**Kick-off: small humanoid robot**

Schools, walking researchers and robot football teams ask us for a small two-legged robot with arms, hands and a head. They want to program it themselves, carry it under one arm and let students run it.

**Volume:** 25 a year. We are a small robot workshop with light metalworking. There is no budget for moulds or press tools, and one fitter builds each robot with hand tools.

**What it must do**
- Stand 450 mm tall in its walking stance.
- Weigh no more than 4 kg.
- Walk, sidestep, turn and crouch, with at least 100° of knee bend.
- Carry 50 g in each hand. The hands must close round uneven objects without the user steering each finger.
- Walk for 0.4 h on a charge. A student changes the battery without tools.
- Have one switch that stops all motion while the computer stays on.

**What it must take**
- The users' computer: a 65 x 56 mm board with M2.5 holes at 58 x 49 mm, supplied with 5 V.
- Their USB camera: 32 x 32 mm, with holes at 28 x 28 mm and the lens in the middle. It looks out of the face.

**Surroundings:** dry rooms, on tables, floors and short carpet. Falls are routine in football. A fall from standing onto carpet must not bend the load-bearing parts. A failed joint drive must be replaceable with hand tools.

**Appearance:** the buyers chose a character. It has a smooth, bright-metal body, a dark face and red-edged feet. The left hand is bright and rounded, with a cuff. The right is copper-coloured and ends in claws.

**Design reasoning**

**What the joints have to hold**

I size for 3.4 kg, the sum of my estimates for the links. The hardest steady case is standing on one leg. The lifted leg (0.79 kg) hangs 68 mm from the standing hip, and the trunk, head and arms (1.81 kg) hang 34 mm from it. That gives (0.79 x 0.068 + 1.81 x 0.034) x 9.81 = 1.1 N m at hip roll. I allow 1.3 N m, since the lifted leg may be held slightly outward.

At the knee, 3.0 kg acts on a lever of 95 sin 18° = 29 mm in the walking stance, or 0.86 N m on one leg. A two-legged crouch at 120° puts 1.3 kg x 9.81 x 95 sin 60° mm = 1.05 N m on each knee, under 1.4.

An arm held straight out with 50 g at the palm's front needs about 0.5 N m at the shoulder: 0.20 kg at 56 mm, 0.06 at 100, 0.13 at 176 and 0.05 at 232.

**Legs that keep the hip over the ankle**

Thigh and shin are both 95 mm. With equal links, leaning each by 18° leaves the hip straight above the ankle. The height is then 37 + 2 x 95 cos 18° + 182 + 50 = 450 mm.

The three hip axes cross at one point, and so do the two ankle axes. Stacking the drives one below another is simpler to build. But each is at least 28.5 mm across, and that length would come out of the thigh and shin. So the roll servo stands behind the pitch servo, and a plate or frame joins them by their ends.

The soles are 72 x 118 mm and set outward. Their inner edges lie 4 mm from the middle, so a small sideways shift puts the weight over one foot.

**One drive family, three gearings**

Twenty-four bus servos contain their own driver and encoder, so each joint needs only a three-core lead. Ratings are at 11.1 V, and the steady ones are estimates.

| Joints | Steady / stall, N m | Needed, N m |
|---|---|---|
| 12 in the legs | 1.4 / 3.8 | hip roll 1.3, knee 1.05 |
| 6 in shoulders and elbows | 1.0 / 2.7 | 0.5 |
| 6 in neck, wrists and grips | 0.3 / 0.9 | well under 0.3 for neck and wrist |

The faster arm gearing in the legs would simplify spares, but 1.0 N m doesn't hold 1.3.

With the robot standing still, ankle roll needs no more than the moment that tips it over the sole's outer edge: 3.4 kg x 9.81 x 42 mm = 1.4 N m. That is all of its estimated rating, so it mustn't stay there. Ankle pitch with all the weight on the heel's edge needs 3.1 x 9.81 x 62 mm = 1.9 N m, so that is for moments only. Lifting a straight leg forward takes under 0.9 N m at hip pitch.

**Metal carries, nylon covers**

Load-bearing shells would save pieces. But nylon is about forty times less stiff than aluminium, and a cracked shell would then stop the robot. I use a skeleton of folded 5052 sheet, mostly 2 mm in the limbs, and 1.5 mm in the torso and upper arms, under nylon covers with walls mostly of 1.3 or 1.4 mm. The hands, the head and the ribbed foot rims do carry load in nylon.

Most pitch and roll joints are held on both sides, by the servo's output horn and by an idler on its back. Except at the neck, these forks have slotted cheeks, so they slide onto both without being spread. Where a fork runs outside a cover, 4 mm spacers put its cheeks 23 mm from the middle, 0.5 mm clear of the cover.

Hip yaw and the wrist have only a horn, so each gets a thin ball bearing: 25 x 32 x 4 mm in the pelvis plate and 17 x 23 x 4 mm in the palm. These share the tilting moment with the servos. Shoulder pitch and neck pan hang on their servos' own output bearings.

The yaw arm reaches back to the hip fork. On one leg it sees 2.60 kg x 9.81 x 30 mm = 0.77 N m at its first screws. Even if both countersinks went right through its 28 x 4 mm section, the bending stress would be 20 MPa. The 1.3 N m of roll twists the arm too, with about 10 MPa of shear ahead of the screws. Tripled at a hole's edge, they combine to 79 MPa, under the 95 MPa or so that 6061-T6 bears in fatigue.

With its servos off the robot sags, so it has a carrying loop: an 8 mm aluminium bar behind the shoulders, between two folded 2 mm brackets. These pass through slots in the back shell, and are screwed through the bulkhead into the shoulder servos' cases. Each carries 17 N on a lever of 62 mm. Over the 24 mm between its two screws that is 44 N. The 2.5 mm of M2.5 thread in the case holds 0.5 x π x 2.5 x 2.5 mm² x 100 MPa = 980 N. The bar leaves 26 mm for the fingers and lies above the switches, so they stay in reach.

**Fourteen finger joints, one motor**

A servo for each finger joint is out: the smallest is 20 mm wide, and the fingers sit 13.4 mm apart. One servo per hand winds a cord on a drum and draws a slider back 12.5 mm. Each of two pulleys on the slider shares its pull between two fingers, so one finger can stop on an object while its neighbour closes. The thumb's cord pulls through a spring, so a blocked thumb doesn't stop the fingers. Torsion springs on the pins reopen the hand.

The drum gives 0.3 N m / 8.8 mm = 34 N. A blocked thumb takes 9.7 N at full stroke, which leaves about 6 N a finger before friction and the return springs.

**Making 25 a year without tooling**

- **Folded pieces** are laser-cut, bent and anodised. Inside bend radii equal the sheet thickness. Deep channels close over a mandrel.
- **Pelvis plate, yaw arms and hip frames** are milled from 6061 bar, because they need bearing seats, recessed screw heads or a locating key.
- **Hubs, spacers and the carrying bar** are turned, then drilled in a jig.
- **Covers and fingers** are sintered in PA12, which allows curved skins, catches and cord channels in one piece. Body covers get a sprayed mirror coat, the right hand a copper one, and the foot rims red paint. The fitter drills the finger-pin holes to size.

**Power, and leads through moving joints**

0.4 h at an estimated 35 W takes 14 Wh. A fifth should stay in the pack, so it must hold 17.5 Wh. A three-cell 1.5 Ah pack holds only 16.7 Wh, so I use 1.8 Ah, which holds 20.0 Wh. That pack is 27.8 mm thick. Its bay ends just behind the screw heads on the bulkhead, and the hatch stands 2 mm proud to make room for the rest. A controller board feeds seven fused trunks: one to each hip, shank and arm, and one to the head. A leg trunk's three servos draw 6.3 A when stalled, behind a 7 A fuse.

Leads outside a knee would need slack for 120° of bend. Instead they cross hip pitch, knee, ankle and elbow on the axis, mostly through idlers with 8 mm bores, and only twist. Hip yaw and roll need a free loop below the pelvis. In the forearm the wrist's lead lies in a U whose bend rolls as the hand turns.

One rocker switches everything. The other cuts only the servo supply.

**Building and servicing it**

The pelvis, torso plates, upper servos and boards come first. Each leg is built separately from the foot up, with its leads passed through the idlers as they go on, and hangs from four M3 screws. Each arm follows its leg, then come the head, the shells and the carrying bar, which two screws release when the back shell has to come off. The battery hatch has two thumb screws, and the pack comes out with its plugs, which are parted in the open.

Every servo is screwed in, and none is bonded. The wrist servo slides out below its bearing. The knee servo is slower, since two of its screws are reached only with the hip block off.

**Check against the brief**

| Target | Verdict |
|---|---|
| 450 mm in walking stance | Met: 450 mm (459 with straight legs) |
| 4 kg at most | Met by estimate: 3.4 kg; weigh the first robot |
| Walk, sidestep, turn | To be tested, also on short carpet |
| Knee bend 100° | Met: 120°, with hip and ankle bending too |
| 50 g a hand | Arm torque met, 0.5 against 1.0 N m; hold on smooth objects to be tested |
| Uneven objects | Missed where an object is thicker under one pair: the two finger pairs move together, so a fully blocked pair stops the other. Before release the slider must carry its pulleys on a rocking bar, for which room in the palm has to be found. Other shapes are to be tested |
| 0.4 h walking | Met by estimate, with a fifth left in the pack: 20.0 Wh x 0.8 / 35 W = 0.46 h, where 1.5 Ah would give 0.38 h. The 35 W is to be tested |
| Battery without tools | Met: two thumb screws |
| Motion switch | Open: all drives lose power and the computer stays on, but the robot then sags, which is motion. It needs brakes, or the buyers must be asked whether a sag will do |
| Computer and camera | Met: holes at 58 x 49 and 28 x 28 mm; 5 V x 2 A = 10 W for their 4.8 W |
| Fall onto carpet | To be tested |
| Drive replacement | Met; slow at the knee |
| Appearance | Shapes and colours met; coating wear to be tested |

Weak spots that stay open:
- Hip roll has little steady margin, 1.3 against 1.4 N m, and the 1.4 is an estimate. The servo's heat at 1.3 N m has to be measured, and a stronger one fitted if it gets too hot.
- A one-legged crouch passes the knee's rating once the thigh leans beyond about 30°. How long it may last has to be worked out and limited in the controller.
- There are no brakes, so the robot sags when its servos are switched off. It could then drop off a table or fold on a student's fingers, so a hand must hold it by the carrying loop at switch-off. Whenever it runs on a table, a safety line must hold the loop from above.
- Driven joints can pinch students: a stalled knee presses with 3.8 N m / 95 mm = 40 N at the ankle. Torque limits must be set.
- The carrying loop stands 37 mm behind the back, so a backward fall lands on it. The fall test must include this, and the brackets must first be checked for buckling, and thickened if need be.
- The legs stand close, so one must swing out before the other can yaw or roll far.
- The ankle tilts only 7° back from straight.
- The lead loops below the pelvis are exposed, and need a guard.
- Shoulder pitch and neck pan have no second support, so a fall loads their servos' output bearings. If these can't take it, both joints need a bearing like hip yaw's.

The model doesn't yet have the rocking bar, the lead loops' guard or the safety line, which are needed before release.

design.py (build123d, millimetres) builds the pieces and their assembly, and ends with product, the parts list, where each made piece names the folder of its shop programs. Its other words: bodies: what moves as one, the first standing still; joins: how the copies of a body hold; joints: a tree, each at 0 in the pose drawn; flexible: thin and springy; stops: copies that meet at the end of a range; couples: gears, screws, belts and cables; springs: their two ends; cables: drawn only; order: each copy with the way it comes from, and how far; show: about six seconds of the product at work; yearly: how many are made in a year; spec: the ratings, loads, sizes and flows of such a product; drives: what moves each axis; tools: tool points with their payload; balances: it walks, flies, swims or balances. Part 1 of 4:

FILE: design.py
"""Small humanoid robot: 24 bus servos in a folded aluminium skeleton, under sintered shells with a mirror finish."""

import functools
import math
from collections import defaultdict

from build123d import *


# ---- Skeleton. The robot faces -y; its left side is +x.
SIDES = {"left": 1, "right": -1}
HIP_X, ANKLE_Z, LEG_LINK = 34, 37, 95
LEG_LEAN = 18  # thigh and shin, from upright
THIGH_OFFSET = 10  # the thigh's channel leans this much more than the line from knee to hip
KNEE_Y = -LEG_LINK * math.sin(math.radians(LEG_LEAN))
KNEE_Z = ANKLE_Z + LEG_LINK * math.cos(math.radians(LEG_LEAN))
HIP_Z = 2 * KNEE_Z - ANKLE_Z
THIGH_HIP = (-LEG_LINK * math.sin(math.radians(THIGH_OFFSET)), LEG_LINK * math.cos(math.radians(THIGH_OFFSET)))
SHOULDER_X, SHOULDER_Z = 68, 136  # heights in the torso count from the hip axes
ARM_PIVOT = (26, -21)  # an arm fork's axis, from the middle of its web
ARM_ROLL, ELBOW = 24, (-19, -67)
NECK_Y, NECK_Z = 12, 182

# ---- Stock, walls and holes
SHEET, THIN_SHEET, WALL, RIB, PLAY = 2, 1.5, 1.3, 1.5, 0.2  # WALL: of covers; RIB: of nylon that carries load
M2_CLEAR, M25_CLEAR, M3_CLEAR, TAPPING_CLEAR, TAPPING_PILOT = 2.3, 2.8, 3.4, 2.5, 1.7
HEAD_ROOM, BOSS_D, CLINCH_HOLE, INSERT_HOLE, INSERT_LENGTH = 5.4, 8, 4.2, 3.5, 4
CSK_D, LEAD_IN, M2_HEAD, M2_PILOT = 6.8, 0.3, (4.3, 1), 1.6

# ---- Body servo, XM430 size: the output is its z axis, the body lies toward -y
# Its horn, and the hollow HN12-I101 idler that turns on its back, have 8 x M2 on a 16 circle. Screws go 2 deep at most into these, and 3 into the case.
# The idler's cap is its pilot. Where a lead passes, the cap is left out: the bore is then 8, and a plug with its wires folded needs 7.5.
SERVO_HALF, SERVO_NOSE, SERVO_TAIL, SERVO_FACE = 14.25, 11.25, 35.25, 17
HORN_D, HORN_FACE, HORN_PCD, PILOT_D, PILOT_H = 20.5, 19, 16, 8, 1.5
SERVO_THREAD, HORN_THREAD, SERVO_EDGE = 4, 2.7, 0.4
IDLER_SUNK, IDLER_HUB, IDLER_HOLLOW, DUCT = 1, (10, 3), 6.6, (3.5, 7.5)  # a duct leads from each socket to the idler's hollow: its radius, and the depth of the case's bore behind the idler
SIDE_ROWS, HOLE_HALF, END_HALF = (4, 28), 6, 8
FACE_HALF, FACE_ROW = 11, 32
SOCKET = (7, 11, 21, 6)  # from the centre line, near and far end, depth
PLUG, PLUG_SEAT, PLUG_GRIP = (3.8, 9.6, 5.2), 3, 0.02  # three-pin plug of 2.5 pitch, and how deep and tight it sits

# ---- Small servo, XC330 size: its plastic case takes tapping screws of 2, its metal horn and idler M2
MINI_HALF, MINI_NOSE, MINI_TAIL, MINI_FACE = 10, 9.5, 24.5, 11.5
MINI_HORN_D, MINI_HORN_FACE, MINI_PCD, MINI_BORE = 16, 14.5, 12, 6
MINI_HOLE_HALF, MINI_ROWS, MINI_THREAD = 8, (-7.5, 22.5), 4.5
MINI_SOCKET = (4, 6, 16, 6)

# ---- Joints: a narrow fork lies on horn and idler, a wide one on spacers outside a cover
SPACER, SPACER_D, SPACER_BORE, SPIGOT_D, SPIGOT_FIT = 4, 20, 7.8, 9.5, 0.06
NARROW, WIDE = HORN_FACE, HORN_FACE + SPACER
FORK_SCREWS = (90, 135, 225, 270)  # degrees from the slot by which a cheek slides over its pilot
COVER_HALF, CHEEK_OUT, CHEEK_HOLLOW, JOINT_HOLE = 22.5, 28.6, 27.5, 21.5
ROLL_D, ROLL_W, ROLL_FLANGE, ROLL_RING, ROLL_POST = 8, 3, (9.2, 0.6), 4.6, 3  # MF83ZZ, on a post ahead of the ankle
ROLL_SEAT = SHEET + ROLL_FLANGE[1] - ROLL_W
YAW_BEARING, WRIST_BEARING = (25, 32, 4), (17, 23, 4)  # 6705ZZ, 6703ZZ
BOND = 0.04  # play of a bearing's ring, for retaining compound
YAW_SEAT, YAW_JOURNAL, PILOT_BORE, SPIGOT_BORE = YAW_BEARING[1] + BOND, YAW_BEARING[0] - BOND, PILOT_D + 0.03, SPIGOT_D + 0.03
GROOVE_HALF, SNAP_HOLE, SNAP_H, LACING_HOLE = 8.5, 5, 0.9, 2
BUSH_WALL, BUSH_LIP = 0.9, 1.5

# ---- Leads: flat three-core ribbons with silicone insulation, thickness and width
TRUNK, TAP, PINCH = (1.6, 4.8), (1.3, 3.9), 0.2  # 20 and 21 AWG; a clamp squeezes each by PINCH
TRUNK_WAY, GUIDE_WALL = TRUNK[1] + 2 * PLAY, 0.9
MR30, MR30_WALL, MR30_PITCH = (11.9, 5.3), 0.6, 3.5  # AMASS MR30, in each thigh
MR30_GRIP, MR30_NOSE, MR30_SOCKET, MR30_CUP = 8, 5, 10.5, (2.2, 2.5)
COUPLER, COUPLER_Z, COUPLER_SUNK = (4.8, 11, 10), -63, 0.4  # two sockets for servo plugs, back to back, behind each elbow servo

# ---- Foot and ankle, from the crossing of the ankle's axes
FOOT, FOOT_R, FOOT_CENTRE = (74, 120, 12), 6, (6, 3)
SOLE, DECK_Z, DECK_T, RIM_W = 1, 7, THIN_SHEET, 6
RIM_STEP = (3.6, 9.8)  # the rim falls to the deck in two steps: width of its crest, and height of its ledge
FOOT_SCREWS = [(x, y) for x in (-8, 8) for y in (-9, 29)]
FOOT_RIBS = (-42, -26, 10, 46)
DECK_WINDOW = (22, 28, 3, (0, 10))  # lightens the plate where the fork's web covers it
TAB_R, CAP_R, CAP_DEPTH = 13.3, 15, 3.7
CAP_SNAPS, CAP_TONGUE = [(-8.3, -17), (8.3, -17)], (5, 1.4, 9)  # each catch stands on a tongue: on with 8 N, off with 20
ROLL_HORN_Y = 42
FRONT_TAB_Y = -(SERVO_HALF + SHEET + ROLL_POST - ROLL_SEAT)
ANKLE_BOX = [(-18, -13), (-18, 49, 6), (85, 49, 3), (85, -13)]
ANKLE_SLOT_TOP, ANKLE_BOSS_Y = 15, -19.3
ANKLE_FLANGE_Z, ANKLE_RIB_Z, ANKLE_FLANGE_HALF, ANKLE_SCREWS = 21, 25, 13, [(-7, 26), (7, 26)]
ANKLE_RIB_X, ANKLE_DOUBLER, ANKLE_DOUBLER_T = SERVO_FACE + 1, [(13, -13), (13, 46), (70, 46), (58, -13)], 2.3

# ---- Shin, from the ankle's axis
SHIN_WEB, SHIN_BAND = -26, (38, 64)
SHIN_CHEEK = [(-26, 38), (-21, 38), (-12.5, 20, 10), (-12.5, -12.5, 12.5), (12.5, -12.5, 12.5), (12.5, 14, 30), (6, 58, 80),
              (13.5, 86, 20), (13.5, 108.5, 13.5), (-13.5, 108.5, 13.5), (-13.5, 76, 10), (-21, 64), (-26, 64)]
SHIN_SKIN = [(-27.7, 35.5, 1.5), (-21, 35), (-14.2, 20, 10), (-14.2, -14.2, 14.2), (14.2, -14.2, 14.2), (14.2, 14, 30), (7.7, 58, 80),
             (15.3, 86, 20), (15.3, 110.3, 15.3), (-15.3, 110.3, 15.3), (-15.3, 77, 10), (-22, 66), (-30, 66.5, 1.5), (-27.7, 52, 40)]
SHIN_SNAP, SHIN_WINDOW = (-12, 51), (30, 13, 5)
SHIN_LEAD_Y, SHIN_LACINGS, LACING_HALF = -2.5, (30, 66), 3.5  # the lead is laced to the cheek at two heights

# ---- Thigh, from the knee's axis
THIGH_FRONT = [(-42.5, -18), (-50.5, 6, 40), (-49.5, 32, 80), (-37, 76, 100)]
THIGH_REAR, THIGH_CURL = 7, 19.5
THIGH_TOP, THIGH_TOP_SLOPE = 9, 27  # the cover passes under the yaw arm as the hip rolls
THIGH_RELIEF = (60, 77)  # for the hip servo's corner, with the leg swung back
THIGH_WEB, THIGH_CHEEK_R = (-12, 48), 12.3
# A tab is folded in from each cheek, and screwed to the knee servo's upper side: its width, its tip from the middle, and its coarse hole for M2.5
THIGH_TAB, THIGH_TAB_TIP, THIGH_TAB_HOLE = 10, 2.5, 3.1
THIGH_TAB_ROOT, THIGH_TAB_RELIEF = SERVO_HALF + 2 * SHEET, 2
THIGH_TAB_SCREWS = [(x, -SIDE_ROWS[0]) for x in (-HOLE_HALF, HOLE_HALF)]
THIGH_ROWS, THIGH_WINDOW, THIGH_WEB_WINDOW = (22, 43), ((-15.5, 50), 44, 15), (20, 12, 4)
THIGH_SCREWS = [(x, z) for x in (-8, 8) for z in THIGH_ROWS]
THIGH_PLUGS_Z, PLUG_CLIP, PLUG_BARB = sum(THIGH_ROWS) / 2, (12, 1), (0.5, 1.5)  # the clip's arms: width and thickness; their barbs: height and lead-in
HIP_CAP, HIP_CAP_NECK, HIP_CAP_MOUTH = (23, 25), 21, 7  # the round boss on the thigh's inner side: diameter, and its face from the thigh's middle
HIP_WAY = [(3.7, 44), (3.7, 66, 30), (THIGH_HIP[0] + 17, THIGH_HIP[1], 7), THIGH_HIP]  # of the thigh's lead, behind the inner cheek and up to the hip's axis
HIP_WAY_FLOOR, HIP_WAY_GRIPS, HIP_CAP_SLIT = 1, (49, 58), 1.8
HIP_HOOK = (7, 2.2, 1.1)  # the thigh cover's rear edge slides into a hook on the groove's lower end, and steadies it: length, reach and thickness

# ---- Hip, from the crossing of its three axes
HIP_HORN_Y, HIP_WEB_Z, HIP_TAB_R = 20, 23, 13
HIP_ROLL_Y = HIP_HORN_Y + HORN_FACE
HIP_SCREWS = [(x, y) for x in (-7, 7) for y in (30, 48)]
HIP_FRAME, HIP_FRAME_T, HIP_KEY_H = (-12.5, 52, 14), 5, 3
HIP_KEY = (SERVO_HALF + 0.1, HIP_ROLL_Y - SERVO_FACE - 0.1)
YAW_ARM_T, YAW_ARM_END, YAW_ARM_R = 4, 56, 14
HUB_FLANGE, HUB_BORE = (27, 1), 4
HUB_Z = HIP_WEB_Z + YAW_ARM_T
YAW_Z = HUB_Z + HUB_FLANGE[1] + YAW_BEARING[2] + HORN_FACE
PELVIS, PELVIS_R, PELVIS_BORE = (140, 38, 5.5), 3, 29.5
PELVIS_TOP = YAW_Z - SERVO_FACE
PELVIS_WINDOW, PELVIS_SCREWS = (57, 7, 12), [(x, y) for x in (-5, 5) for y in (-6, 6)]
HIPS, PELVIS_LOW = [(-HIP_X, 0), (HIP_X, 0)], PELVIS_TOP - PELVIS[2]
# Each leg's two trunks lie one on the other. They go round the plate's front edge, and leave their clamp aslant, ahead of the yaw arms' sweep.
CLAMP_WAY, CLAMP_LEAD_X, CLAMP_SCREW = [(-22.8, 35), (-22.8, 25.7, 5.6), (-11.7, 25.7, 5.6), (-5.7, 19.7)], 5.8, (0, -15)
CLAMP_JAW, CLAMP_SEAT, SADDLE_END = (-25.5, -9.5, 21, 31), 22.5, (-5, 22.5)  # the jaw's front, back, bottom and top; the seat of its screw
HIP_CLIP = (31, 7, 2.6)  # holds the hip's trunk on the roll servo's inner side
YAW_SCREWS = [(s * (HIP_X + FACE_ROW), y) for s in (1, -1) for y in (-FACE_HALF, FACE_HALF)]

# ---- Torso
HEM = 21
TORSO_SIDE = [(-27.5, HEM), (-27.5, 80, 60), (-40, 148, 26), (-16, 165, 50), (18, 170, 90), (48, 167, 18), (48, HEM)]
TORSO_FRONT = [(57, 0), (57, 70, 50), (65, 105, 50), (65, 157, 8), (24, 176)]
TORSO_EDGE, TORSO_WALL = 4, 1.4
WING, WING_BACK = [(72, HEM), (72, 72), (69, 75)], 24
LIP, BACK_HEM = (27, 0.8), 29
NECK_HOLE, SHOULDER_HOLE = 64, 30  # the chin sweeps a radius of 30.3 as the head looks down and aside
SHELL_SCREWS = [(x * s, z) for x, z in ((48, 84), (42, 153)) for s in (1, -1)]
SHOULDER_SERVO_X = SHOULDER_X - WIDE
BULKHEAD = [(14, 39), (66, 39, 3), (66, 63, 3), (54, 63), (54, 138, 4), (47, 146), (47, 158, 4), (37, 158, 4), (27, 138), (27, 128, 2)]
FRONT_FRAME = [(14, 39), (66, 39, 3), (66, 63, 3), (40, 66, 3), (40, 96, 3), (55, 102, 3), (55, 137, 3), (26, 140)]
FRONT_WINDOW, BULKHEAD_WINDOW, FOOT_FLANGE = (46, 44, 130), (24, 62, 84), (9, 1)
PORT, PORTS = (16, 20), [(-35, 90), (35, 90)]  # lined ways through the bulkhead, which the battery's socket passes
TORSO_PLATE_HOLE = 12  # lightens the plates beside each servo
# The carrying loop is a bar between two brackets, which the shoulder servos' outer screws hold: the bar's diameter, y and z; a bracket's outer face, and its side
CARRY_BAR, CARRY_X = (8, 78, 143), 58
CARRY_SIDE = [(15, 104), (20, 104), (20, 112), (42, 136), (85, 136, 7), (85, 150, 7), (40, 150), (20, 136), (15, 136)]
NECK_WEB, NECK_HALF, NECK_R, NECK_SPACER = 21, MINI_HORN_FACE, 8.6, 5
DECK_HALF, DECK_END, DECK_LACING = 26, 24, [(11.5, 20.5), (18, 20.5)]
NECK_DECK = NECK_Z - NECK_WEB - NECK_SPACER - (MINI_HORN_FACE - MINI_FACE)

# ---- Electrics
STANDOFF = 6
BOARD, BOARD_Z, BOARD_HOLES = (43, 82, 1.6), 85.5, [(x, y) for x in (-17.5, 17.5) for y in (-36.5, 36.5)]
BOARD_R, WIRE_HOLE, WIRE_PITCH = 2, 2.2, 6  # the battery's leads are soldered into holes
BOARD_SOCKETS = {**{f"{side} {branch}": (s * 16.2, y) for side, s in SIDES.items() for branch, y in (("arm", 26.2), ("hip", 13.2), ("shank", 0.2))},
                 "head": (0, 36.5), "battery": (-16, -12.4), "switches": (0, 11), "computer": (0, 17.5)}
COMPUTER, COMPUTER_AT, COMPUTER_HOLES = (65, 56, 1.4), (6, 99.5), [(x, y) for x in (-29, 29) for y in (-24.5, 24.5)]
HEADER, HEADER_Y, HEADER_PITCH, HEADER_PIN = (50.8, 5, 2.5), 24.5, 2.54, (0.64, 6)  # the computer's 2 x 20 pins
HEADER_PLUG, HEADER_KEY = (12.7, 5, 14), 7  # one housing on pins 1 to 10; pin 7 is clipped off and its cavity blanked, so that it fits nowhere else
BATTERY, BATTERY_AT, BAY = (74, 27.8, 33), (7, 32.6, 52.5), (89, 34.2)
BATTERY_PAD = (60, 25, 2)  # squeezed by a quarter; it gives if the pack swells
HATCH, HATCH_Z, HATCH_SCREW_X, HATCH_PROUD = (104, 46), 57, 48.5, 2
XT60, XT60_WALL, XT60_PITCH, XT60_AT = (8.2, 15.6), 0.7, 7.2, (-38.7, 37.8, 58)  # AMASS XT60; its mating face
XT60_GRIP, XT60_NOSE, XT60_SOCKET, XT60_CUP, XT60_PLAY = 8, 7.5, 16, (4.2, 3.5), 0.4
SWITCHES, SWITCH_HOLE = {"Servo power switch": (-46, 127), "Main switch": (-28, 127)}, (13, 19.2)
USB_AT, USB_NOSE = (32.5, 3, 3.5), (12, 4.5, 9)  # the mouth of the computer's USB-A socket; the plug's width, height and depth
CAMERA, CAMERA_HOLES = (32, 32, 1.2), [(x, y) for x in (-14, 14) for y in (-14, 14)]

# ---- Head, from the tilt axis: height, half width of the face, of the temples and of the back, y of the back
HEAD_ROWS = [(-12, 17.5, 29, 21, 20), (8, 21.5, 36, 28, 24.5), (28, 25.5, 37.5, 30, 26.5), (52, 25.5, 32.5, 25.5, 23.5)]
FACE_Y, FACE_TILT, HEAD_TOP, CROWN_R, HEAD_EDGE = -26.5, 4, 50, 95, 5
FACE, FACE_DEPTH, FACE_BEVEL, FACE_T = [(13.5, -3.5, 2.5), (21.5, 37, 4)], 4, 1.8, 1.5
LENS_Z, LENS_D, CAMERA_DEPTH = 9, 9, 9.5
HEAD_SPLIT, HEAD_SCREWS, CARRIER = 4, [(-7, 30), (7, 30)], (17, 35)

# ---- Arm
ARM_WEB_HALF, ARM_CHEEK_R, ARM_SKIN_R = 16, 14.7, 16.7
ARM_SNAP, ARM_LEAD_Y, ARM_LEAD_SLOT = (10.5, -4), 13.5, (7, 14)
UPPER_ARM = [(19, -46), (21, -36, 30), (20, 4, 20), (14, 15)]
ELBOW_BOX = [(-33, -86, 6), (-33, -46, 3.5), (COVER_HALF, -46), (COVER_HALF, -86, 2.5)]
ELBOW_PANEL = (36, 24, -64.5, 0.8)  # sunk into the elbow box's front, with a bevel: width, height, middle and depth
LINK_WEB = (-20, 14)
FOREARM_FRONT, FOREARM_BRIDGE = (-20, 17.5, 5.6), 4  # the plate between forearm and hand: bottom, top and thickness
# In it the wrist's lead lies in a U, with one leg on the palm's collar and the other on a round track. The bend rolls 35 degrees each way
LOOP_TRACK, LOOP_GUIDE, LOOP_DEPTH, LOOP_WALL, LOOP_BEND = 23.2, 15.4, 4.4, 1.1, -5
LOOP_WAY, LOOP_WAY_W, LOOP_GRIPS = [(-25.9, -2.7), (-25.9, -17.9, 5), (4, -17.9)], 1.8, (-16, -8)  # from the inner cheek to the track
FOREARM_HOLLOW, FOREARM_PILOT, FOREARM_SCREWS = 12.7, 4.6, [(-15.7, z) for z in (-11.5, 11.5)]

# ---- Hand, from a point on the wrist axis that lies WRIST_GAP ahead of the forearm's web; drawn for the left
WRIST_GAP = 2
WRIST_BLOCK = (-26.5, 11.5, -4.2, -68)
HAND_Z = (-12, 14.3)
PALM_HALF, PALM_FRONT, PALM_WALL, PALM_BOSS = 25, -116, 2, 6.5
WRIST_HUB, WRIST_FLANGE, WRIST_COLLAR, WRIST_STEP = 8, (18.6, 1), 27, 30  # the wrist's bearing sits on a hub, in a stepped collar on the palm
WRIST_LEAD_AT, WRIST_NOTCH, WRIST_WINDOW, WRIST_GRIP_Y = 128, (-9, 32), (-20.4, -6.5), -18  # degrees at which the lead enters the palm, and of its notch from there
WRIST_SEAT = WRIST_BEARING[1] + 0.3  # its outer ring is bedded in epoxy while the hub holds it true to the horn
CUFF_HALF, CUFF_NECK, CUFF_CORNER = 30, (16, -34), 7
CUFF_RIBS, CUFF_RIB = (-53, -58.5), (2.4, 0.7, -12, 10)  # on the thumb's side: width, height, and ends
CUFF = [(-8, 17.5, 8), (-68, 17.5, 14), (-68, -14, 5), (-34, -25, 14), (-8, -14, 3)]
BACK_PLATE = [(-21, -112, 2), (22, -112, 2), (24, -69), (-6, -69)]
BACK_WINDOWS = [[(-19, -107, 1.5), (-3, -107, 1.5), (-11, -90, 1.5)], [(3, -107, 1.5), (19, -107, 1.5), (11, -90, 1.5)], [(-8, -86, 1.5), (8, -86, 1.5), (0, -103, 1.5)]]
PALM_FACETS = ([(-70, -10), (-70, 12.5), (-112, 12.5), (-112, -10)], 1.8, (-100, -1))  # on the right palm's outer side: foot, height and apex
FINGER_PITCH, KNUCKLE_Y, KNUCKLE_Z = 13.4, -122, 8.5
KNUCKLES = {"index": -1.5, "middle": -0.5, "ring": 0.5, "little": 1.5}
FINGER_HALF, FINGER_R, TONGUE_HALF, FINGER_PLAY = 4.7, 4.2, 2.5, 0.25
PHALANX = {"proximal": 12.5, "middle": 11, "tip": 12, "claw": 10, "thumb": 17}
FORK_FLOOR, FINGER_EYE = FINGER_R + FINGER_PLAY, (3.2, 1.3)
FINGER_BENDS, THUMB_BENDS = (27, 90, 60), (45, 90)  # shut: the fingertips on the palm's front, the thumb along its side and beside the index
CLOSURE = {"left": 0.6, "right": 0.45}
THUMB_BASE, THUMB_OPEN = (-30.5, -100, 7), 45
PIN_D, PIN_L, KNUCKLE_PIN_L, PIN_RUN, PIN_SEAT = 2.5, 9, 22, 2.7, 2.45  # the fitter drills the sintered holes to size
CORD_D, CORD_R, CORD_WAY = 0.6, 2.7, 1.4  # the cords, their distance from the joints, and their channels
KNUCKLE_DROP, THUMB_MOUTH, THUMB_ENTRY = 6.5, (FINGER_HALF, -7.5, 0), -107  # the cords have a longer arm at the knuckles and at the thumb's root
HEEL_Z = 2.7  # the heels stop each joint at straight
# Each joint has a torsion spring on its pin: wire, coils, and degrees of preload at straight
# They hold 2.4, 1.4 and 1.5 N mm at straight, against 0.5 of a finger's weight at its knuckle, and draw the slider home with 2.4 N.
# Their rates of 5.5, 2.6 and 3.2 N mm a radian rise faster than the cord's arms, so that a pull of 0.8 N bends a free finger
# 12, 43 and 26 degrees, and 1.1 N shuts it.
SPRINGS = {"knuckle": (0.4, 4, 25), "middle": (0.35, 5, 30), "tip": (0.35, 4, 26), "thumb": (0.45, 4, 20)}
SPRING_BENDS = dict(zip(SPRINGS, (*FINGER_BENDS, THUMB_BENDS[0])))
SPRING_D, SPRING_LEG, SPRING_ROOM, LEG_WINDOW = 3.8, 6, 2.5, 1.2
PRONG, CLAW_WEB = 2.3, 6.5
KNOT = (2.6, -8)  # the pocket for a cord's knot, and where it lies
GRIP_Y, DRUM, DRUM_GROOVE, DRUM_KNOT = -59, (19, 17, 5), 2, 1
SLIDER, SLIDER_OPEN_Y, PULLEY_T, DRUM_TIE = (43, 17), -95, 3, 3.5
# The thumb's cord pulls through a spring, so that a blocked thumb doesn't stop the fingers: wire, diameter, coils, and free and drawn length inside its eyes.
# It opens at 1.2 N and rises by 0.68 N a mm, to 9.7 N at the whole stroke. Of the drum's rated 34 N, that and the guides' friction leave each finger 5 N or more
CORD_SPRING, CORD_SPRING_LENGTHS = (0.5, 4, 22), (17.5, 17.7)
SPRING_POST, SPRING_POST_D, SPRING_LUG, SLIDER_TOP = (20.4, 9.5), 2.4, (13, 17.9, 1.9), 8  # its post; the lug's inner side, the jaw's edge and the rim round the post
SPRING_EYE = (4.4, 10.8)  # from the post to its twin, and the underside of their bridge
PULLEYS, PULLEY, PULLEY_GROOVE = [(-FINGER_PITCH, 0), (FINGER_PITCH, 0)], (FINGER_PITCH + 1.2, FINGER_PITCH - 1), 1.1
GUIDE_D, PULLEY_PIN_SEAT, PULLEY_BORE, GUIDE_L, GUIDE_AT = 2, 1.95, 2.1, 45, [(-6, -1.7), (6, -1.7)]
GUIDE_LOW, SLIDER_Z, SLIDER_JAW = -4.2, 4, 4.8
PALM_SCREWS, CUFF_SCREWS = [(-21, -112), (21, -112), (21, -70), (6.5, -42)], [(-14, -34), (2, -34)]


def take_up(bend, fixed):
    """The cord that a joint gives as it bends: it runs straight from its mouth in the segment to the fixed one."""
    def span(angle):
        return (Vector(-FORK_FLOOR, -CORD_R).rotate(Axis.Z, angle) - Vector(fixed)).length
    return span(0) - span(bend)


CORD_TRAVEL = round(take_up(FINGER_BENDS[0], (PALM_FRONT - KNUCKLE_Y, -KNUCKLE_DROP)) + sum(take_up(bend, (FORK_FLOOR, -CORD_R)) for bend in FINGER_BENDS[1:]), 1)

X, Y, Z = Vector(1, 0, 0), Vector(0, 1, 0), Vector(0, 0, 1)
SKETCH_PLANES = {"x": (Plane.YZ, X), "y": (Plane.XZ, Y), "z": (Plane.XY, Z)}
FACE_PLANE = Pos(0, FACE_Y, 0) * Rot(X=-FACE_TILT)
FAR = 200


# ======== Sketches and features

def outline(corners, inset=0):
    """A polygon of (u, v) or (u, v, corner radius), moved inward by inset."""
    spots = [Vector(*corner[:2]) for corner in corners]
    hand = math.copysign(1, sum(a.cross(b).Z for a, b in zip(spots, spots[1:] + spots[:1])))
    ends, edges = [], []
    for k, corner in enumerate(corners):
        a, b = (spots[k] - spots[k - 1]).normalized(), (spots[(k + 1) % len(spots)] - spots[k]).normalized()
        turn = math.atan2(a.cross(b).Z, a.dot(b))
        spot = spots[k] + (Z * hand).cross(a + b) * (inset / (1 + a.dot(b)))
        radius = max(corner[2] - inset * math.copysign(1, turn * hand), 0) if corner[2:] else 0
        run = radius * math.tan(abs(turn) / 2)
        ends.append((spot - a * run, spot + b * run))
        if run > 1e-6:
            edges.append(Edge.make_tangent_arc(ends[-1][0], a, ends[-1][1]))
    edges += [Edge.make_line(p[1], q[0]) for p, q in zip(ends, ends[1:] + ends[:1]) if (p[1] - q[0]).length > 1e-6]
    face = Face(Wire(edges))
    return face if face.normal_at().Z > 0 else -face


def both_sides(corners):
    return corners + [(-u, *rest) for u, *rest in reversed(corners)]


def rectangle(u0, u1, v0, v1, radius=0):
    return outline([(u0, v0, radius), (u1, v0, radius), (u1, v1, radius), (u0, v1, radius)])


def centred(width, height, radius=0, at=(0, 0)):
    return rectangle(at[0] - width / 2, at[0] + width / 2, at[1] - height / 2, at[1] + height / 2, radius)


def discs(d, spots=((0, 0),)):
    with BuildSketch() as sketch:
        with Locations(*spots):
            Circle(d / 2)
    return sketch.sketch


def hull(*circles):
    """The outline round circles of (u, v, radius), taken anticlockwise."""
    normals = []
    for (u, v, r), (p, q, s) in zip(circles, circles[1:] + circles[:1]):
        angle = math.atan2(q - v, p - u) - math.acos((r - s) / math.hypot(p - u, q - v))
        normals.append(Vector(math.cos(angle), math.sin(angle)))
    edges = []
    for k, (u, v, r) in enumerate(circles):
        p, q, s = circles[(k + 1) % len(circles)]
        edges.append(Edge.make_line(Vector(u, v) + normals[k] * r, Vector(p, q) + normals[k] * s))
        if r:
            edges.append(Edge.make_tangent_arc(Vector(u, v) + normals[k - 1] * r, Z.cross(normals[k - 1]), Vector(u, v) + normals[k] * r))
    return Face(Wire(edges))


def tab(radius, length):
    """A tab with a round end about the origin, reaching to v = length."""
    end = -math.copysign(radius, length)
    return outline([(-radius, length), (-radius, end, radius), (radius, end, radius), (radius, length)])


def u_section(first, second, web, tip, t, swap=False):
    """A folded U: legs whose inner faces lie at u = first and second, from the web's outer face at v = web to v = tip."""
    inner = web + math.copysign(t, tip - web)
    corners = [(first - t, tip, 0), (first - t, web, 2 * t), (second + t, web, 2 * t), (second + t, tip, 0),
               (second, tip, 0), (second, inner, t), (first, inner, t), (first, tip, 0)]
    return outline([(v, u, r) if swap else (u, v, r) for u, v, r in corners])


def l_section(corner, u_end, v_end, t):
    """A folded angle, from its outer corner to the ends of its legs."""
    u, v = corner
    p, q = u + math.copysign(t, u_end - u), v + math.copysign(t, v_end - v)
    return outline([(u_end, v), (u, v, 2 * t), (u, v_end), (p, v_end), (p, q, t), (u_end, q)])


def bolt_circle(pcd, at=(0, 0), start=45, angles=range(0, 360, 90)):
    return [(at[0] + pcd / 2 * math.cos(math.radians(start + a)), at[1] + pcd / 2 * math.sin(math.radians(start + a))) for a in angles]


def horn_circle():
    return bolt_circle(HORN_PCD, start=0, angles=range(0, 360, 45))


def slot(width, length, at=(0, 0), inset=0):
    return centred(width - 2 * inset, length - 2 * inset, min(width / 2, 4) - inset, at)


def pad(sketch, axis, start, end, mode=Mode.ADD, at=Pos()):
    """Extrudes a sketch along x (drawn in y, z), y (drawn in x, z) or z (drawn in x, y)."""
    plane, way = SKETCH_PLANES[axis]
    extrude(at * Pos(way * start) * plane.location * sketch, abs(end - start), dir=turned(at, way * math.copysign(1, end - start)), mode=mode)


def cut(sketch, axis, start=-FAR, end=FAR, at=Pos()):
    pad(sketch, axis, start, end, Mode.SUBTRACT, at)


def trim(sketch, axis, start=-FAR, end=FAR):
    pad(sketch, axis, start, end, Mode.INTERSECT)


def turn(profile):
    """Revolves (radius, z) corners about z."""
    revolve(Plane.XZ * outline(profile), Axis.Z)


def cone(place, base_d, top_d, height, mode=Mode.ADD):
    with Locations(place):
        Cone(base_d / 2, top_d / 2, height, align=(Align.CENTER, Align.CENTER, Align.MIN), mode=mode)


def facing(point, way):
    return Location(Plane(point, z_dir=way))


def turned(place, way):
    return (place * Pos(way)).position - place.position


def horn_holes(axis, bore=PILOT_BORE):
    """A centre hole for a pilot or a bearing, and the horn's screw holes."""
    cut(discs(bore), axis)
    cut(discs(M2_CLEAR, bolt_circle(HORN_PCD)), axis)


def cheek_holes(axis, at, way, pilot):
    """A slot that opens toward the angle way, by which a cheek slides onto its pilot, and four screw holes round its end."""
    cut(Pos(at) * Rot(Z=way - 90) * tab((pilot + PLAY) / 2, 30), axis)
    cut(discs(M2_CLEAR, bolt_circle(HORN_PCD, at, way, FORK_SCREWS)), axis)


def snap_catch(point, way, ahead, release=False):
    """A catch that drops into a hole of the fork: a 20 degree ramp ahead; behind, a square ledge, or a 45 degree one that lets go when pulled."""
    r, ramp = (SNAP_HOLE - PLAY) / 2, SNAP_H / math.tan(math.radians(20))
    ledge = [(SNAP_H - PLAY - r, SNAP_H), (-r - PLAY, 0)] if release else [(-r, SNAP_H), (-r, 0)]
    with BuildPart() as catch:
        pad(outline([(r, 0), (r - ramp, SNAP_H), *ledge]), "y", -SNAP_HOLE, SNAP_HOLE)
        trim(discs(2 * r), "z")
    return Plane(point, x_dir=ahead, z_dir=way).location * catch.part


def swept(sketch, way):
    """The room that a flat piece needs to slide in from the side way."""
    with BuildSketch() as room:
        add(sketch)
        for edge in sketch.edges():
            along = [edge @ t for t in ((0, 1) if edge.geom_type == GeomType.LINE else (0, 0.25, 0.5, 0.75, 1))]
            reach = [p.cross(way).Z for p in along]
            a, b = along[reach.index(min(reach))], along[reach.index(max(reach))]
            if max(reach) - min(reach) > 1e-3:
                add(outline([tuple(p)[:2] for p in (a, b, b + way * FAR, a + way * FAR)]))
    return room.sketch


# ======== Bought units

def servo_holes():
    """Tapped holes of a body servo: mouth, the way out of it, diameter, depth."""
    sides = [((s * SERVO_HALF, -row, z), X * s, 2.5) for s in (1, -1) for row in SIDE_ROWS for z in (-HOLE_HALF, HOLE_HALF)]
    end = [((x, -SERVO_TAIL, z), -Y, 2.5) for x in (-END_HALF, END_HALF) for z in (-HOLE_HALF, HOLE_HALF)]
    faces = [((x, -FACE_ROW, s * SERVO_FACE), Z * s, 2.5) for x in (-FACE_HALF, FACE_HALF) for s in (1, -1)]
    return [(*hole, SERVO_THREAD) for hole in sides + end + faces]


def mini_holes():
    return [((x, -row, s * MINI_FACE), Z * s, M2_PILOT, MINI_THREAD) for x in (-MINI_HOLE_HALF, MINI_HOLE_HALF) for row in MINI_ROWS for s in (1, -1)]


def horn_threads():
    return [((x, y, HORN_FACE), Z, 2, HORN_THREAD) for x, y in horn_circle()]


def mini_horn_threads():
    return [((x, y, MINI_HORN_FACE), Z, 2, MINI_HORN_FACE - MINI_FACE + 0.7) for x, y in bolt_circle(MINI_PCD)]


def tap_holes(holes):
    for d, depth in {hole[2:] for hole in holes}:
        with Locations(*[facing(mouth, -way) for mouth, way, *size in holes if size == [d, depth]]):
            Cylinder(d / 2, depth, align=(Align.CENTER, Align.CENTER, Align.MIN), mode=Mode.SUBTRACT)


def plug_outline(inset=0):
    x, y = PLUG[0] / 2, PLUG[1] / 2
    return outline([(-x, -y), (x - 1, -y), (x, 1 - y), (x, y - 1), (x - 1, y), (-x, y)], inset)


def plug_place(socket, face, s):
    """The floor of a servo's socket, looking out."""
    inner, near, far, depth = socket
    return Pos(s * (inner + PLAY + PLUG[0] / 2), -(near + far) / 2, depth + PLUG_SEAT - face) * Rot(Z=90 + 90 * s) * Rot(X=180)


def make_plug():
    with BuildPart() as plug:
        pad(plug_outline(), "z", 0, PLUG[2])
        for y in (-2.5, 0, 2.5):
            cut(centred(2, 1.8, at=(0, y)), "z", PLUG[2] - 1.5, FAR)
    return plug.part


def servo_case(half, nose, tail, face, nose_r, horn_d, socket, holes, ducts):
    inner, near, far, depth = socket
    with BuildPart() as case:
        pad(outline(both_sides([(half, -tail, 2.2), (half, nose, nose_r)])), "z", -face, face)
        chamfer(case.edges().filter_by(Axis.Z, reverse=True), SERVO_EDGE)
        cut(discs(horn_d + 0.2), "z", face - 2.6, face)
        cut(discs(PILOT_D), "z", face - 10, face)
        cut(discs(horn_d + 0.2), "z", -face, IDLER_SUNK + 0.1 - face)
        cut(discs(IDLER_HUB[0]), "z", -face, DUCT[1] - face)
        for s in (1, -1):  # two keyed sockets for the daisy chain, each at the foot of a recess
            cut(outline([(s * half, -near), (s * inner, -near), (s * inner, 1.5 - far), (s * (inner + 1.5), -far), (s * half, -far)]), "z", -face, depth - face)
            cut(plug_outline(PLUG_GRIP), "z", 0, PLUG[2], plug_place(socket, face, s))
            if ducts:
                cut(hull((0, 0, DUCT[0]), (s * (inner + 1), -near + 1.5, DUCT[0] - 1)), "z", -face, depth - 0.2 - face)
        tap_holes(holes)
    return case.part


def servo_horn(face, horn_face, horn_d, holes, pilot):
    with BuildPart() as horn:
        pad(discs(horn_d), "z", face - 2.5, horn_face)
        pad(discs(PILOT_D - 0.05), "z", face - 9.9, horn_face + pilot)
        if pilot:
            chamfer(horn.edges().sort_by(Axis.Z)[-1], LEAD_IN)
        tap_holes(holes)
    return horn.part


def servo_idler(face, horn_face, horn_d, holes, pilot, hollow=IDLER_HOLLOW):
    """Drawn like a horn, and put on the servo's back."""
    with BuildPart() as idler:
        pad(discs(horn_d), "z", face - IDLER_SUNK, horn_face)
        pad(discs(IDLER_HUB[0] - 0.05), "z", face - IDLER_HUB[1], face)
        if pilot:
            pad(discs(PILOT_D - 0.05), "z", horn_face, horn_face + pilot)
            chamfer(idler.edges().sort_by(Axis.Z)[-1], LEAD_IN)
        cut(discs(hollow), "z")
        tap_holes(holes)
    return idler.part


def make_servo_case():
    return servo_case(SERVO_HALF, SERVO_NOSE, SERVO_TAIL, SERVO_FACE, 5, HORN_D, SOCKET, servo_holes(), ducts=True)


def make_servo_horn():
    return servo_horn(SERVO_FACE, HORN_FACE, HORN_D, horn_threads(), PILOT_H)


def make_servo_idler():
    return servo_idler(SERVO_FACE, HORN_FACE, HORN_D, horn_threads(), PILOT_H)


def make_open_idler():
    return servo_idler(SERVO_FACE, HORN_FACE, HORN_D, horn_threads(), 0, PILOT_D)


def make_small_servo_case():
    return servo_case(MINI_HALF, MINI_NOSE, MINI_TAIL, MINI_FACE, 2, MINI_HORN_D, MINI_SOCKET, mini_holes(), ducts=False)


def make_small_servo_horn():
    return servo_horn(MINI_FACE, MINI_HORN_FACE, MINI_HORN_D, mini_horn_threads(), 0)


def make_small_servo_idler():
    return servo_idler(MINI_FACE, MINI_HORN_FACE, MINI_HORN_D, mini_horn_threads(), 0)


def ring(bore, d, length):
    with BuildPart() as part:
        pad(discs(d), "z", 0, length)
        cut(discs(bore), "z")
    return part.part


def outer_ring(inner_ring, race, d, width, flange=None):
    """A bearing's outer ring with its shields, which stand back from the faces."""
    rim = [(d / 2, width - flange[1]), (flange[0] / 2, width - flange[1]), (flange[0] / 2, width)] if flange else [(d / 2, width)]
    shield = inner_ring / 2 + 0.02
    with BuildPart() as part:
        turn([(shield, 0.2), (race / 2, 0.2), (race / 2, 0), (d / 2, 0), *rim, (race / 2, width), (race / 2, width - 0.2), (shield, width - 0.2)])
    return part.part


def make_screw(d, length, head_d, head_h, key, crown=0):
    with BuildPart() as screw:
        rim = [(head_d / 2, head_h - crown), (head_d / 2 - crown, head_h)] if crown else [(head_d / 2, head_h)]
        turn([(0, -length), (0.38 * d, -length), (d / 2, 0.12 * d - length), (d / 2, 0), (head_d / 2, 0), *rim, (0, head_h)])
        cut(hexagon(key), "z", 0.4 * head_h, head_h)
    return screw.part


def hexagon(flats):
    with BuildSketch() as sketch:
        RegularPolygon(flats / 2, 6, major_radius=False)
    return sketch.sketch


def make_countersunk_screw(length):
    with BuildPart() as screw:
        turn([(0, -length), (1.2, -length), (1.5, 0.3 - length), (1.5, -1.86), (3.36, 0), (0, 0)])
        cut(hexagon(2), "z", -1.3, 0)
    return screw.part


def make_tapping_screw(d, length):
    head, r = 0.95 * d, d / 2
    with BuildPart() as screw:
        turn([(0, -length), (0.2, -length), (r, 0.8 * d - length), (r, 0), (head, 0), (head, 0.48 * d), (0.64 * d, 0.83 * d), (0, 0.83 * d)])
        for size in ((d, 0.5), (0.5, d)):
            cut(centred(*size), "z", 0.39 * d, d)
    return screw.part


def make_thumb_screw():
    """DIN 653, M2.5 x 8."""
    with BuildPart() as screw:
        turn([(0, -8), (0.95, -8), (1.25, -7.7), (1.25, 0), (5.3, 0), (5.5, 0.2), (5.5, 1.8), (5.3, 2), (0, 2)])
    return screw.part


def spring_tips(kind, bend):
    """Where the legs of a finger's spring leave its coil, and where they end: the one in the segment, then the one in the fork."""
    wire, coils, preload = SPRINGS[kind]
    return [[place * Pos(s * coils * wire / 2, -s * y, (SPRING_D - wire) / 2) for y in (0, SPRING_LEG)] for s, place in ((1, Pos()), (-1, Rot(X=-bend)))]


def make_finger_spring(kind, closure):
    wire, coils, preload = SPRINGS[kind]
    half = (coils + 1) * wire / 2
    with BuildPart() as spring:
        pad(discs(SPRING_D + 0.02), "x", -half - 0.01, half + 0.01)
        cut(discs(SPRING_D - 2 * wire - 0.02), "x")
        for (root, tip), way in zip(spring_tips(kind, SPRING_BENDS[kind] * closure), (-1, 1)):
            pad(discs(wire), "y", 0, way * SPRING_LEG, at=root)
    return spring.part


def make_cord_spring():
    (wire, d, coils), length = CORD_SPRING, CORD_SPRING_LENGTHS[1]
    eye = d - 2 * wire
    eyes = [(0, -eye / 2), (0, eye / 2 - length)]
    with BuildPart() as spring:
        pad(discs(d), "y", -eye, eye - length)
        cut(discs(eye), "y")
        pad(discs(d, eyes), "z", -wire / 2, wire / 2)
        for y in (-eye - wire / 2, eye + wire / 2 - length):
            pad(centred(d - wire, wire, at=(0, y)), "z", -wire / 2, wire / 2)
        cut(discs(eye - 0.02, eyes), "z", -wire, wire)
    return spring.part


def make_pin(d, length):
    with BuildPart() as pin:
        pad(discs(d), "z", 0, length)
        chamfer(pin.edges().filter_by(GeomType.CIRCLE), d / 10)
    return pin.part


def make_clinch_nut():
    with BuildPart() as nut:
        turn([(1.5, -0.9), (CLINCH_HOLE / 2, -0.9), (CLINCH_HOLE / 2, 0), (3.15, 0), (3.15, 1.5), (1.5, 1.5)])
    return nut.part


def make_insert():
    with BuildPart() as insert:
        turn([(1.25, 0), (INSERT_HOLE / 2, 0), (INSERT_HOLE / 2, -INSERT_LENGTH), (1.25, -INSERT_LENGTH)])
    return insert.part


def header_pin(number):
    """Pin 1 is in the inner row, at the end away from the USB socket."""
    return ((number - 1) // 2 - 9.5) * HEADER_PITCH, HEADER_Y + (0.5 - number % 2) * HEADER_PITCH


def header_pins(last, width):
    with BuildSketch() as pins:
        with Locations(*[header_pin(number) for number in range(1, last + 1) if number != HEADER_KEY]):
            Rectangle(width, width)
    return pins.sketch


def make_header_plug():
    with BuildPart() as plug:
        pad(centred(*HEADER_PLUG[:2], at=(header_pin(5)[0], HEADER_Y)), "z", 0, HEADER_PLUG[2])
        cut(header_pins(10, HEADER_PIN[0] - 2 * PLUG_GRIP), "z", 0, HEADER_PIN[1] + 1)
        cut(header_pins(10, 1.8), "z", HEADER_PLUG[2] - 3, FAR)
    return plug.part


def make_computer():
    """Raspberry Pi 3 A+ format: M2.5 holes at 58 x 49."""
    t = COMPUTER[2]
    with BuildPart() as board:
        pad(centred(*COMPUTER[:2], 3), "z", 0, t)
        pad(centred(*HEADER[:2], at=(0, HEADER_Y)), "z", t, t + HEADER[2])
        pad(header_pins(40, HEADER_PIN[0]), "z", t + HEADER[2], t + HEADER[2] + HEADER_PIN[1])
        pad(centred(14, 14, at=(-5, 3)), "z", t, t + 2)  # processor
        pad(centred(14, 13.6, at=(USB_AT[0] - 7, USB_AT[1])), "z", t, t + 2 * USB_AT[2])  # USB
        cut(centred(USB_NOSE[0] - 2 * PLUG_GRIP, USB_NOSE[1] - 2 * PLUG_GRIP, at=(USB_AT[1], t + USB_AT[2])), "x", USB_AT[0] - USB_NOSE[2], FAR)
        pad(centred(15, 11, at=(-0.5, -22.5)), "z", t, t + 6.5)  # HDMI
        pad(centred(4, 22, at=(12.5, -16.5)), "z", t, t + 5.5)  # camera socket
        cut(discs(M25_CLEAR, COMPUTER_HOLES), "z")
    return board.part


def make_usb_plug():
    """USB-A, angled; its lead leaves toward -y."""
    with BuildPart() as plug:
        pad(centred(*USB_NOSE[:2]), "x", -USB_NOSE[2], 2)
        pad(rectangle(-11, 7, -3.5, 3.5, 1.5), "x", 2, 11)
    return plug.part


def make_camera():
    with BuildPart() as camera:
        pad(centred(*CAMERA[:2], 2), "z", -CAMERA[2], 0)
        pad(centred(12, 12, 1), "z", 0, 3.5)
        turn([(0, 0), (LENS_D / 2, 0), (LENS_D / 2, CAMERA_DEPTH - 0.5, 4.2), (0, CAMERA_DEPTH - 0.5)])
        pad(centred(5, 8, at=(12.5, 2)), "z", -CAMERA[2] - 3, -CAMERA[2])  # its lead's socket
        cut(discs(M2_CLEAR, CAMERA_HOLES), "z")
    return camera.part


def make_battery():
    with BuildPart() as pack:
        Box(*BATTERY)
        fillet(pack.edges().filter_by(Axis.X), 3)
    return pack.part


def make_battery_pad():
    with BuildPart() as foam:
        pad(centred(*BATTERY_PAD[:2]), "z", 0, BATTERY_PAD[2])
    return foam.part


def xt60_outline(inset=0):
    x, y = XT60[0] / 2, XT60[1] / 2
    return outline([(-x, -y), (x, -y), (x, y - 2.6), (x - 2.6, y), (2.6 - x, y), (-x, y - 2.6)], inset)


def xt60_half(length, nose):
    """The socket lies above the mating face (length > 0), the plug below; each ends in two solder cups."""
    with BuildPart() as half:
        pad(xt60_outline(), "z", 0, length)
        pad(xt60_outline(XT60_WALL + PLUG_GRIP * (not nose)), "z", 0, XT60_NOSE, Mode.ADD if nose else Mode.SUBTRACT)
        pad(discs(XT60_CUP[0], [(0, s * XT60_PITCH / 2) for s in (1, -1)]), "z", length, length + math.copysign(XT60_CUP[1], length))
    return half.part


def mr30_half(length, nose):
    """Like the XT60, with three cups; one round end and one square one key it."""
    def body(inset):
        x, y = MR30[0] / 2, MR30[1] / 2
        return outline([(-x, -y, 2.4), (x, -y), (x, y), (-x, y, 2.4)], inset)

    with BuildPart() as half:
        pad(body(0), "z", 0, length)
        pad(body(MR30_WALL + PLUG_GRIP * (not nose)), "z", 0, MR30_NOSE, Mode.ADD if nose else Mode.SUBTRACT)
        pad(discs(MR30_CUP[0], [(k * MR30_PITCH, 0) for k in (-1, 0, 1)]), "z", length, length + math.copysign(MR30_CUP[1], length))
    return half.part


def coupler_place(s):
    """The floor of the coupler's upper or lower socket, looking out."""
    return Rot(Y=90 - 90 * s) * Pos(0, 0, COUPLER[2] / 2 - PLUG_SEAT)


def make_coupler():
    with BuildPart() as coupler:
        Box(*COUPLER)
        for s in (1, -1):
            cut(plug_outline(PLUG_GRIP), "z", 0, PLUG[2], coupler_place(s))
    return coupler.part


def make_switch():
    with BuildPart() as switch:
        pad(centred(19, 12.7), "z", -11, 0)
        pad(centred(21, 15), "z", 0, 2)
        pad(outline([(-8.3, 2), (8.3, 2), (8.3, 5.1), (-8.3, 3.1)]), "y", -5, 5)
        for x in (-3.5, 3.5):
            pad(centred(0.8, 4.8, at=(x, 0)), "z", -17.1, -11)
    return switch.part


# ======== Turned pieces

def piloted_disc(rim, height, spigot_d, spigot, bore, holes, mouth=0):
    """A hub with a recess for the horn's pilot below, and a spigot for the next piece above."""
    r, fit, c = PILOT_D / 2, (spigot_d - SPIGOT_FIT) / 2, LEAD_IN
    top = [(bore / 2 + mouth, height + spigot), (bore / 2, height + spigot - mouth)] if mouth else [(bore / 2, height + spigot)]
    with BuildPart() as hub:
        turn([(bore / 2, PILOT_H + 0.3), (r, PILOT_H + 0.3), (r, c), (r + c, 0), *rim, (fit, height),
              (fit, height + spigot - c), (fit - c, height + spigot), *top])
        cut(discs(M2_CLEAR, holes), "z")
    return hub.part


def make_horn_spacer():
    """For horn and idler alike. A servo's plug passes through it, even beside a trunk, and its spigot keeps the lead off the cheek's cut edge."""
    r = SPACER_D / 2
    return piloted_disc([(r, 0), (r, SPACER)], SPACER, SPIGOT_D, SHEET, SPACER_BORE, horn_circle(), LEAD_IN)


def make_yaw_hub():
    r, width = YAW_JOURNAL / 2, YAW_BEARING[2]
    height = width + HUB_FLANGE[1]
    return piloted_disc([(r - LEAD_IN, 0), (r, LEAD_IN), (r, width), (HUB_FLANGE[0] / 2, width), (HUB_FLANGE[0] / 2, height)], height, PILOT_D, PILOT_H, HUB_BORE, bolt_circle(HORN_PCD))


def make_small_horn_spacer():
    with BuildPart() as spacer:
        pad(discs(MINI_HORN_D), "z", 0, NECK_SPACER)
        cut(discs(MINI_BORE), "z")
        cut(discs(M2_CLEAR, bolt_circle(MINI_PCD)), "z")
    return spacer.part

def make_wrist_hub():
    """From the wrist's horn to the forearm; the wrist bearing's inner ring is bonded on it."""
    r, flange, shoulder = (WRIST_BEARING[0] - BOND) / 2, WRIST_FLANGE[0] / 2, WRIST_HUB - WRIST_FLANGE[1]
    with BuildPart() as hub:
        turn([(MINI_BORE / 2, 0), (r - LEAD_IN, 0), (r, LEAD_IN), (r, shoulder), (flange, shoulder), (flange, WRIST_HUB), (MINI_BORE / 2, WRIST_HUB)])
        cut(discs(M2_CLEAR, bolt_circle(MINI_PCD)), "z")
    return hub.part


def grooved_wheel(bore, d, root, width, groove):
    low, high = (width - groove) / 2, (width + groove) / 2
    turn([(bore / 2, 0), (d / 2, 0), (d / 2, low), (root / 2, low), (root / 2, high), (d / 2, high), (d / 2, width), (bore / 2, width)])


def make_cord_drum():
    with BuildPart() as drum:
        grooved_wheel(MINI_BORE, *DRUM, DRUM_GROOVE)
        cut(discs(M2_CLEAR, bolt_circle(MINI_PCD)), "z")
        cut(discs(DRUM_KNOT, [(0, DRUM[2] / 2)]), "x")  # the cord goes in from the groove, and is knotted in the bore
    return drum.part


def make_balance_pulley():
    with BuildPart() as pulley:
        grooved_wheel(PULLEY_BORE, *PULLEY, PULLEY_T, PULLEY_GROOVE)
    return pulley.part


# ======== Foot and ankle

def make_sole():
    with BuildPart() as sole:
        pad(deck_outline(1), "z", -SOLE / 2, SOLE / 2)
        cut(discs(CSK_D + 0.4, FOOT_SCREWS), "z")  # the foot's screws come out through these
    return sole.part


def deck_outline(inset):
    return centred(FOOT[0] - 2 * inset, FOOT[1] - 2 * inset, max(FOOT_R - inset, 2), FOOT_CENTRE)


def make_foot_rim(s=1):
    seat = DECK_Z - DECK_T
    with BuildPart() as rim:
        pad(deck_outline(0), "z", SOLE, FOOT[2])
        cut(deck_outline(RIM_W), "z", seat, FAR)
        cut(deck_outline(RIM_STEP[0]), "z", RIM_STEP[1], FAR)
        crest, ledge = [faces[0] for faces in rim.faces().filter_by(Plane.XY).group_by(Axis.Z)][:-3:-1]
        fillet([*crest.edges(), *ledge.inner_wires()[0].edges()], 1.5)
        cut(deck_outline(RIM_W + 2), "z")
        cut(deck_outline(RIB), "z", SOLE + RIB, seat - RIB)  # hollow under the rim
        for y in FOOT_RIBS + tuple({y for x, y in FOOT_SCREWS}):
            pad(centred(FOOT[0] - 2, RIB, at=(FOOT_CENTRE[0], y)), "z", SOLE, seat)
        for x in {x for x, y in FOOT_SCREWS}:
            pad(centred(RIB, FOOT[1] - 2, at=(x, FOOT_CENTRE[1])), "z", SOLE, seat)
        pad(discs(10, FOOT_SCREWS), "z", SOLE, seat)
        cut(discs(M3_CLEAR, FOOT_SCREWS), "z")
        cut(discs(CSK_D, FOOT_SCREWS), "z", 0, SOLE + 0.5)
        for x, y in FOOT_SCREWS:
            cone(Pos(x, y, SOLE + 0.46), CSK_D, M3_CLEAR, (CSK_D - M3_CLEAR) / 2, Mode.SUBTRACT)
        if s < 0:
            mirror(about=Plane.YZ, mode=Mode.REPLACE)
    return rim.part


def make_foot_plate():
    with BuildPart() as plate:
        pad(deck_outline(RIM_W + 0.3), "z", -DECK_T / 2, DECK_T / 2)
        cut(discs(M3_CLEAR, FOOT_SCREWS), "z")
        cut(centred(*DECK_WINDOW), "z")
    return plate.part


def make_foot_fork():
    web = DECK_Z - ANKLE_Z
    with BuildPart() as fork:
        pad(u_section(FRONT_TAB_Y, ROLL_HORN_Y - SHEET, web, TAB_R + 1, SHEET), "x", -TAB_R, TAB_R)
        trim(tab(TAB_R, web - 1), "y")
        horn_holes("y")  # the front tab's small holes let the key through to the horn's screws
        cut(discs(SNAP_HOLE, CAP_SNAPS), "y", -FAR, 0)
        cut(discs(CLINCH_HOLE, FOOT_SCREWS), "z", web, web + SHEET)
    return fork.part


def make_ankle_cap():
    face, foot, (width, t, length) = FRONT_TAB_Y - SHEET, DECK_Z - ANKLE_Z + PLAY, CAP_TONGUE
    with BuildPart() as cap:
        pad(tab(CAP_R, foot), "y", face - CAP_DEPTH, FRONT_TAB_Y + 1)
        fillet([e for e in cap.faces().sort_by(Axis.Y)[0].edges() if e.center().Z > foot + 1], 1)
        cut(tab(TAB_R + PLAY, -FAR), "y", face - PLAY, FRONT_TAB_Y + PLAY)
        cut(tab(TAB_R - 1, -FAR), "y", face, FAR)
        cut(rectangle(-TAB_R - PLAY, TAB_R + PLAY, foot, foot + 2 * SHEET), "y", face, FAR)
        cut(tab(TAB_R - 2, -FAR), "y", face - CAP_DEPTH + 1.1, face)
        for x, z in CAP_SNAPS:
            pad(rectangle(x - width / 2, x + width / 2, z + length, z + length + 3), "y", face - CAP_DEPTH + 1, face - PLAY)
            pad(rectangle(x - width / 2, x + width / 2, z - 3, z + length), "y", face - PLAY - t, face - PLAY)
            add(snap_catch((x, face - PLAY, z), Y, -Z, release=True))
    return cap.part


def make_ankle_frame():
    """Joins the pitch and roll servos by their ends."""
    top, back = SERVO_TAIL + SHEET, ANKLE_BOX[-1][0] - WALL - SHEET
    roll_y = ROLL_HORN_Y + HORN_FACE
    with BuildPart() as frame:
        pad(u_section(-SERVO_HALF, back, top, -7, SHEET), "x", -ANKLE_FLANGE_HALF, ANKLE_FLANGE_HALF)
        cut(rectangle(0, FAR, -FAR, ANKLE_FLANGE_Z), "x")
        pad(u_section(-ANKLE_RIB_X, ANKLE_RIB_X, top, ANKLE_RIB_Z, SHEET), "y", -SERVO_HALF + 3 * SHEET, back - 3 * SHEET)
        cut(discs(M25_CLEAR, end_holes(0, roll_y)), "z", SERVO_TAIL, top)
        cut(centred(20, 36, 6, (0, roll_y / 2 + 1)), "z", SERVO_TAIL, top)
        cut(discs(M25_CLEAR, side_holes(0) + side_holes(1)), "y", -FAR, 0)
        cut(discs(CLINCH_HOLE), "y", -FAR, 0)
        cut(discs(CLINCH_HOLE, ANKLE_SCREWS), "y", back, FAR)
    return frame.part


def side_holes(row):
    return [(x, SIDE_ROWS[row]) for x in (-HOLE_HALF, HOLE_HALF)]


def end_holes(pitch_y, roll_y):
    """The end holes of a pitch servo and of the roll servo behind it."""
    signs = [(a, b) for a in (1, -1) for b in (1, -1)]
    return [(a * HOLE_HALF, pitch_y + b * END_HALF) for a, b in signs] + [(a * END_HALF, roll_y + b * HOLE_HALF) for a, b in signs]


def make_ankle_box():
    """With the shin folded forward it lifts off, past the ankle's spacers, for which it is slotted."""
    bottom = ANKLE_BOX[0][1]
    with BuildPart() as box:
        pad(outline(ANKLE_BOX), "x", -COVER_HALF, COVER_HALF)
        fillet([e for e in box.edges() if abs(e.center().X) > COVER_HALF - 0.1 and e.center().Z > bottom + 1], 1.5)
        cut(outline([(y, z - 5 * (z == bottom), *r) for y, z, *r in ANKLE_BOX], WALL), "x", WALL - COVER_HALF, COVER_HALF - WALL)
        for s in (1, -1):  # the walls are thicker beside the slots
            pad(outline(ANKLE_DOUBLER), "x", s * (COVER_HALF - ANKLE_DOUBLER_T), s * (COVER_HALF - WALL))
        cut(tab(JOINT_HOLE / 2, -FAR), "x")
        cut(rectangle(ROLL_HORN_Y - SHEET - 1, ROLL_HORN_Y + 1, -FAR, ANKLE_SLOT_TOP, 1.8), "x")
        cut(tab(10.5, -FAR), "y", -FAR, 0)
        cut(discs(M3_CLEAR, ANKLE_SCREWS), "y", 0, FAR)
        pad(discs(7, side_holes(1)), "y", ANKLE_BOSS_Y, -SERVO_HALF - SHEET - 0.05)
        cut(discs(M25_CLEAR, side_holes(1)), "y", -FAR, 0)
    return box.part


# ======== Shin and thigh

def shin_lacings():
    return [(SHIN_LEAD_Y + s * LACING_HALF, z) for z in SHIN_LACINGS for s in (1, -1)]


def make_shin_fork():
    with BuildPart() as fork:
        pad(u_section(-WIDE, WIDE, SHIN_WEB, 20, SHEET), "z", -20, LEG_LINK + 20)
        trim(outline(SHIN_CHEEK), "x")
        for z, way in ((0, -90), (LEG_LINK, 90)):
            cheek_holes("x", (0, z), way, SPIGOT_D)
        cut(discs(LACING_HOLE, shin_lacings()), "x")
        cut(discs(SNAP_HOLE, [SHIN_SNAP]), "x")
        cut(centred(*SHIN_WINDOW, at=(0, sum(SHIN_BAND) / 2)), "y")
    return fork.part
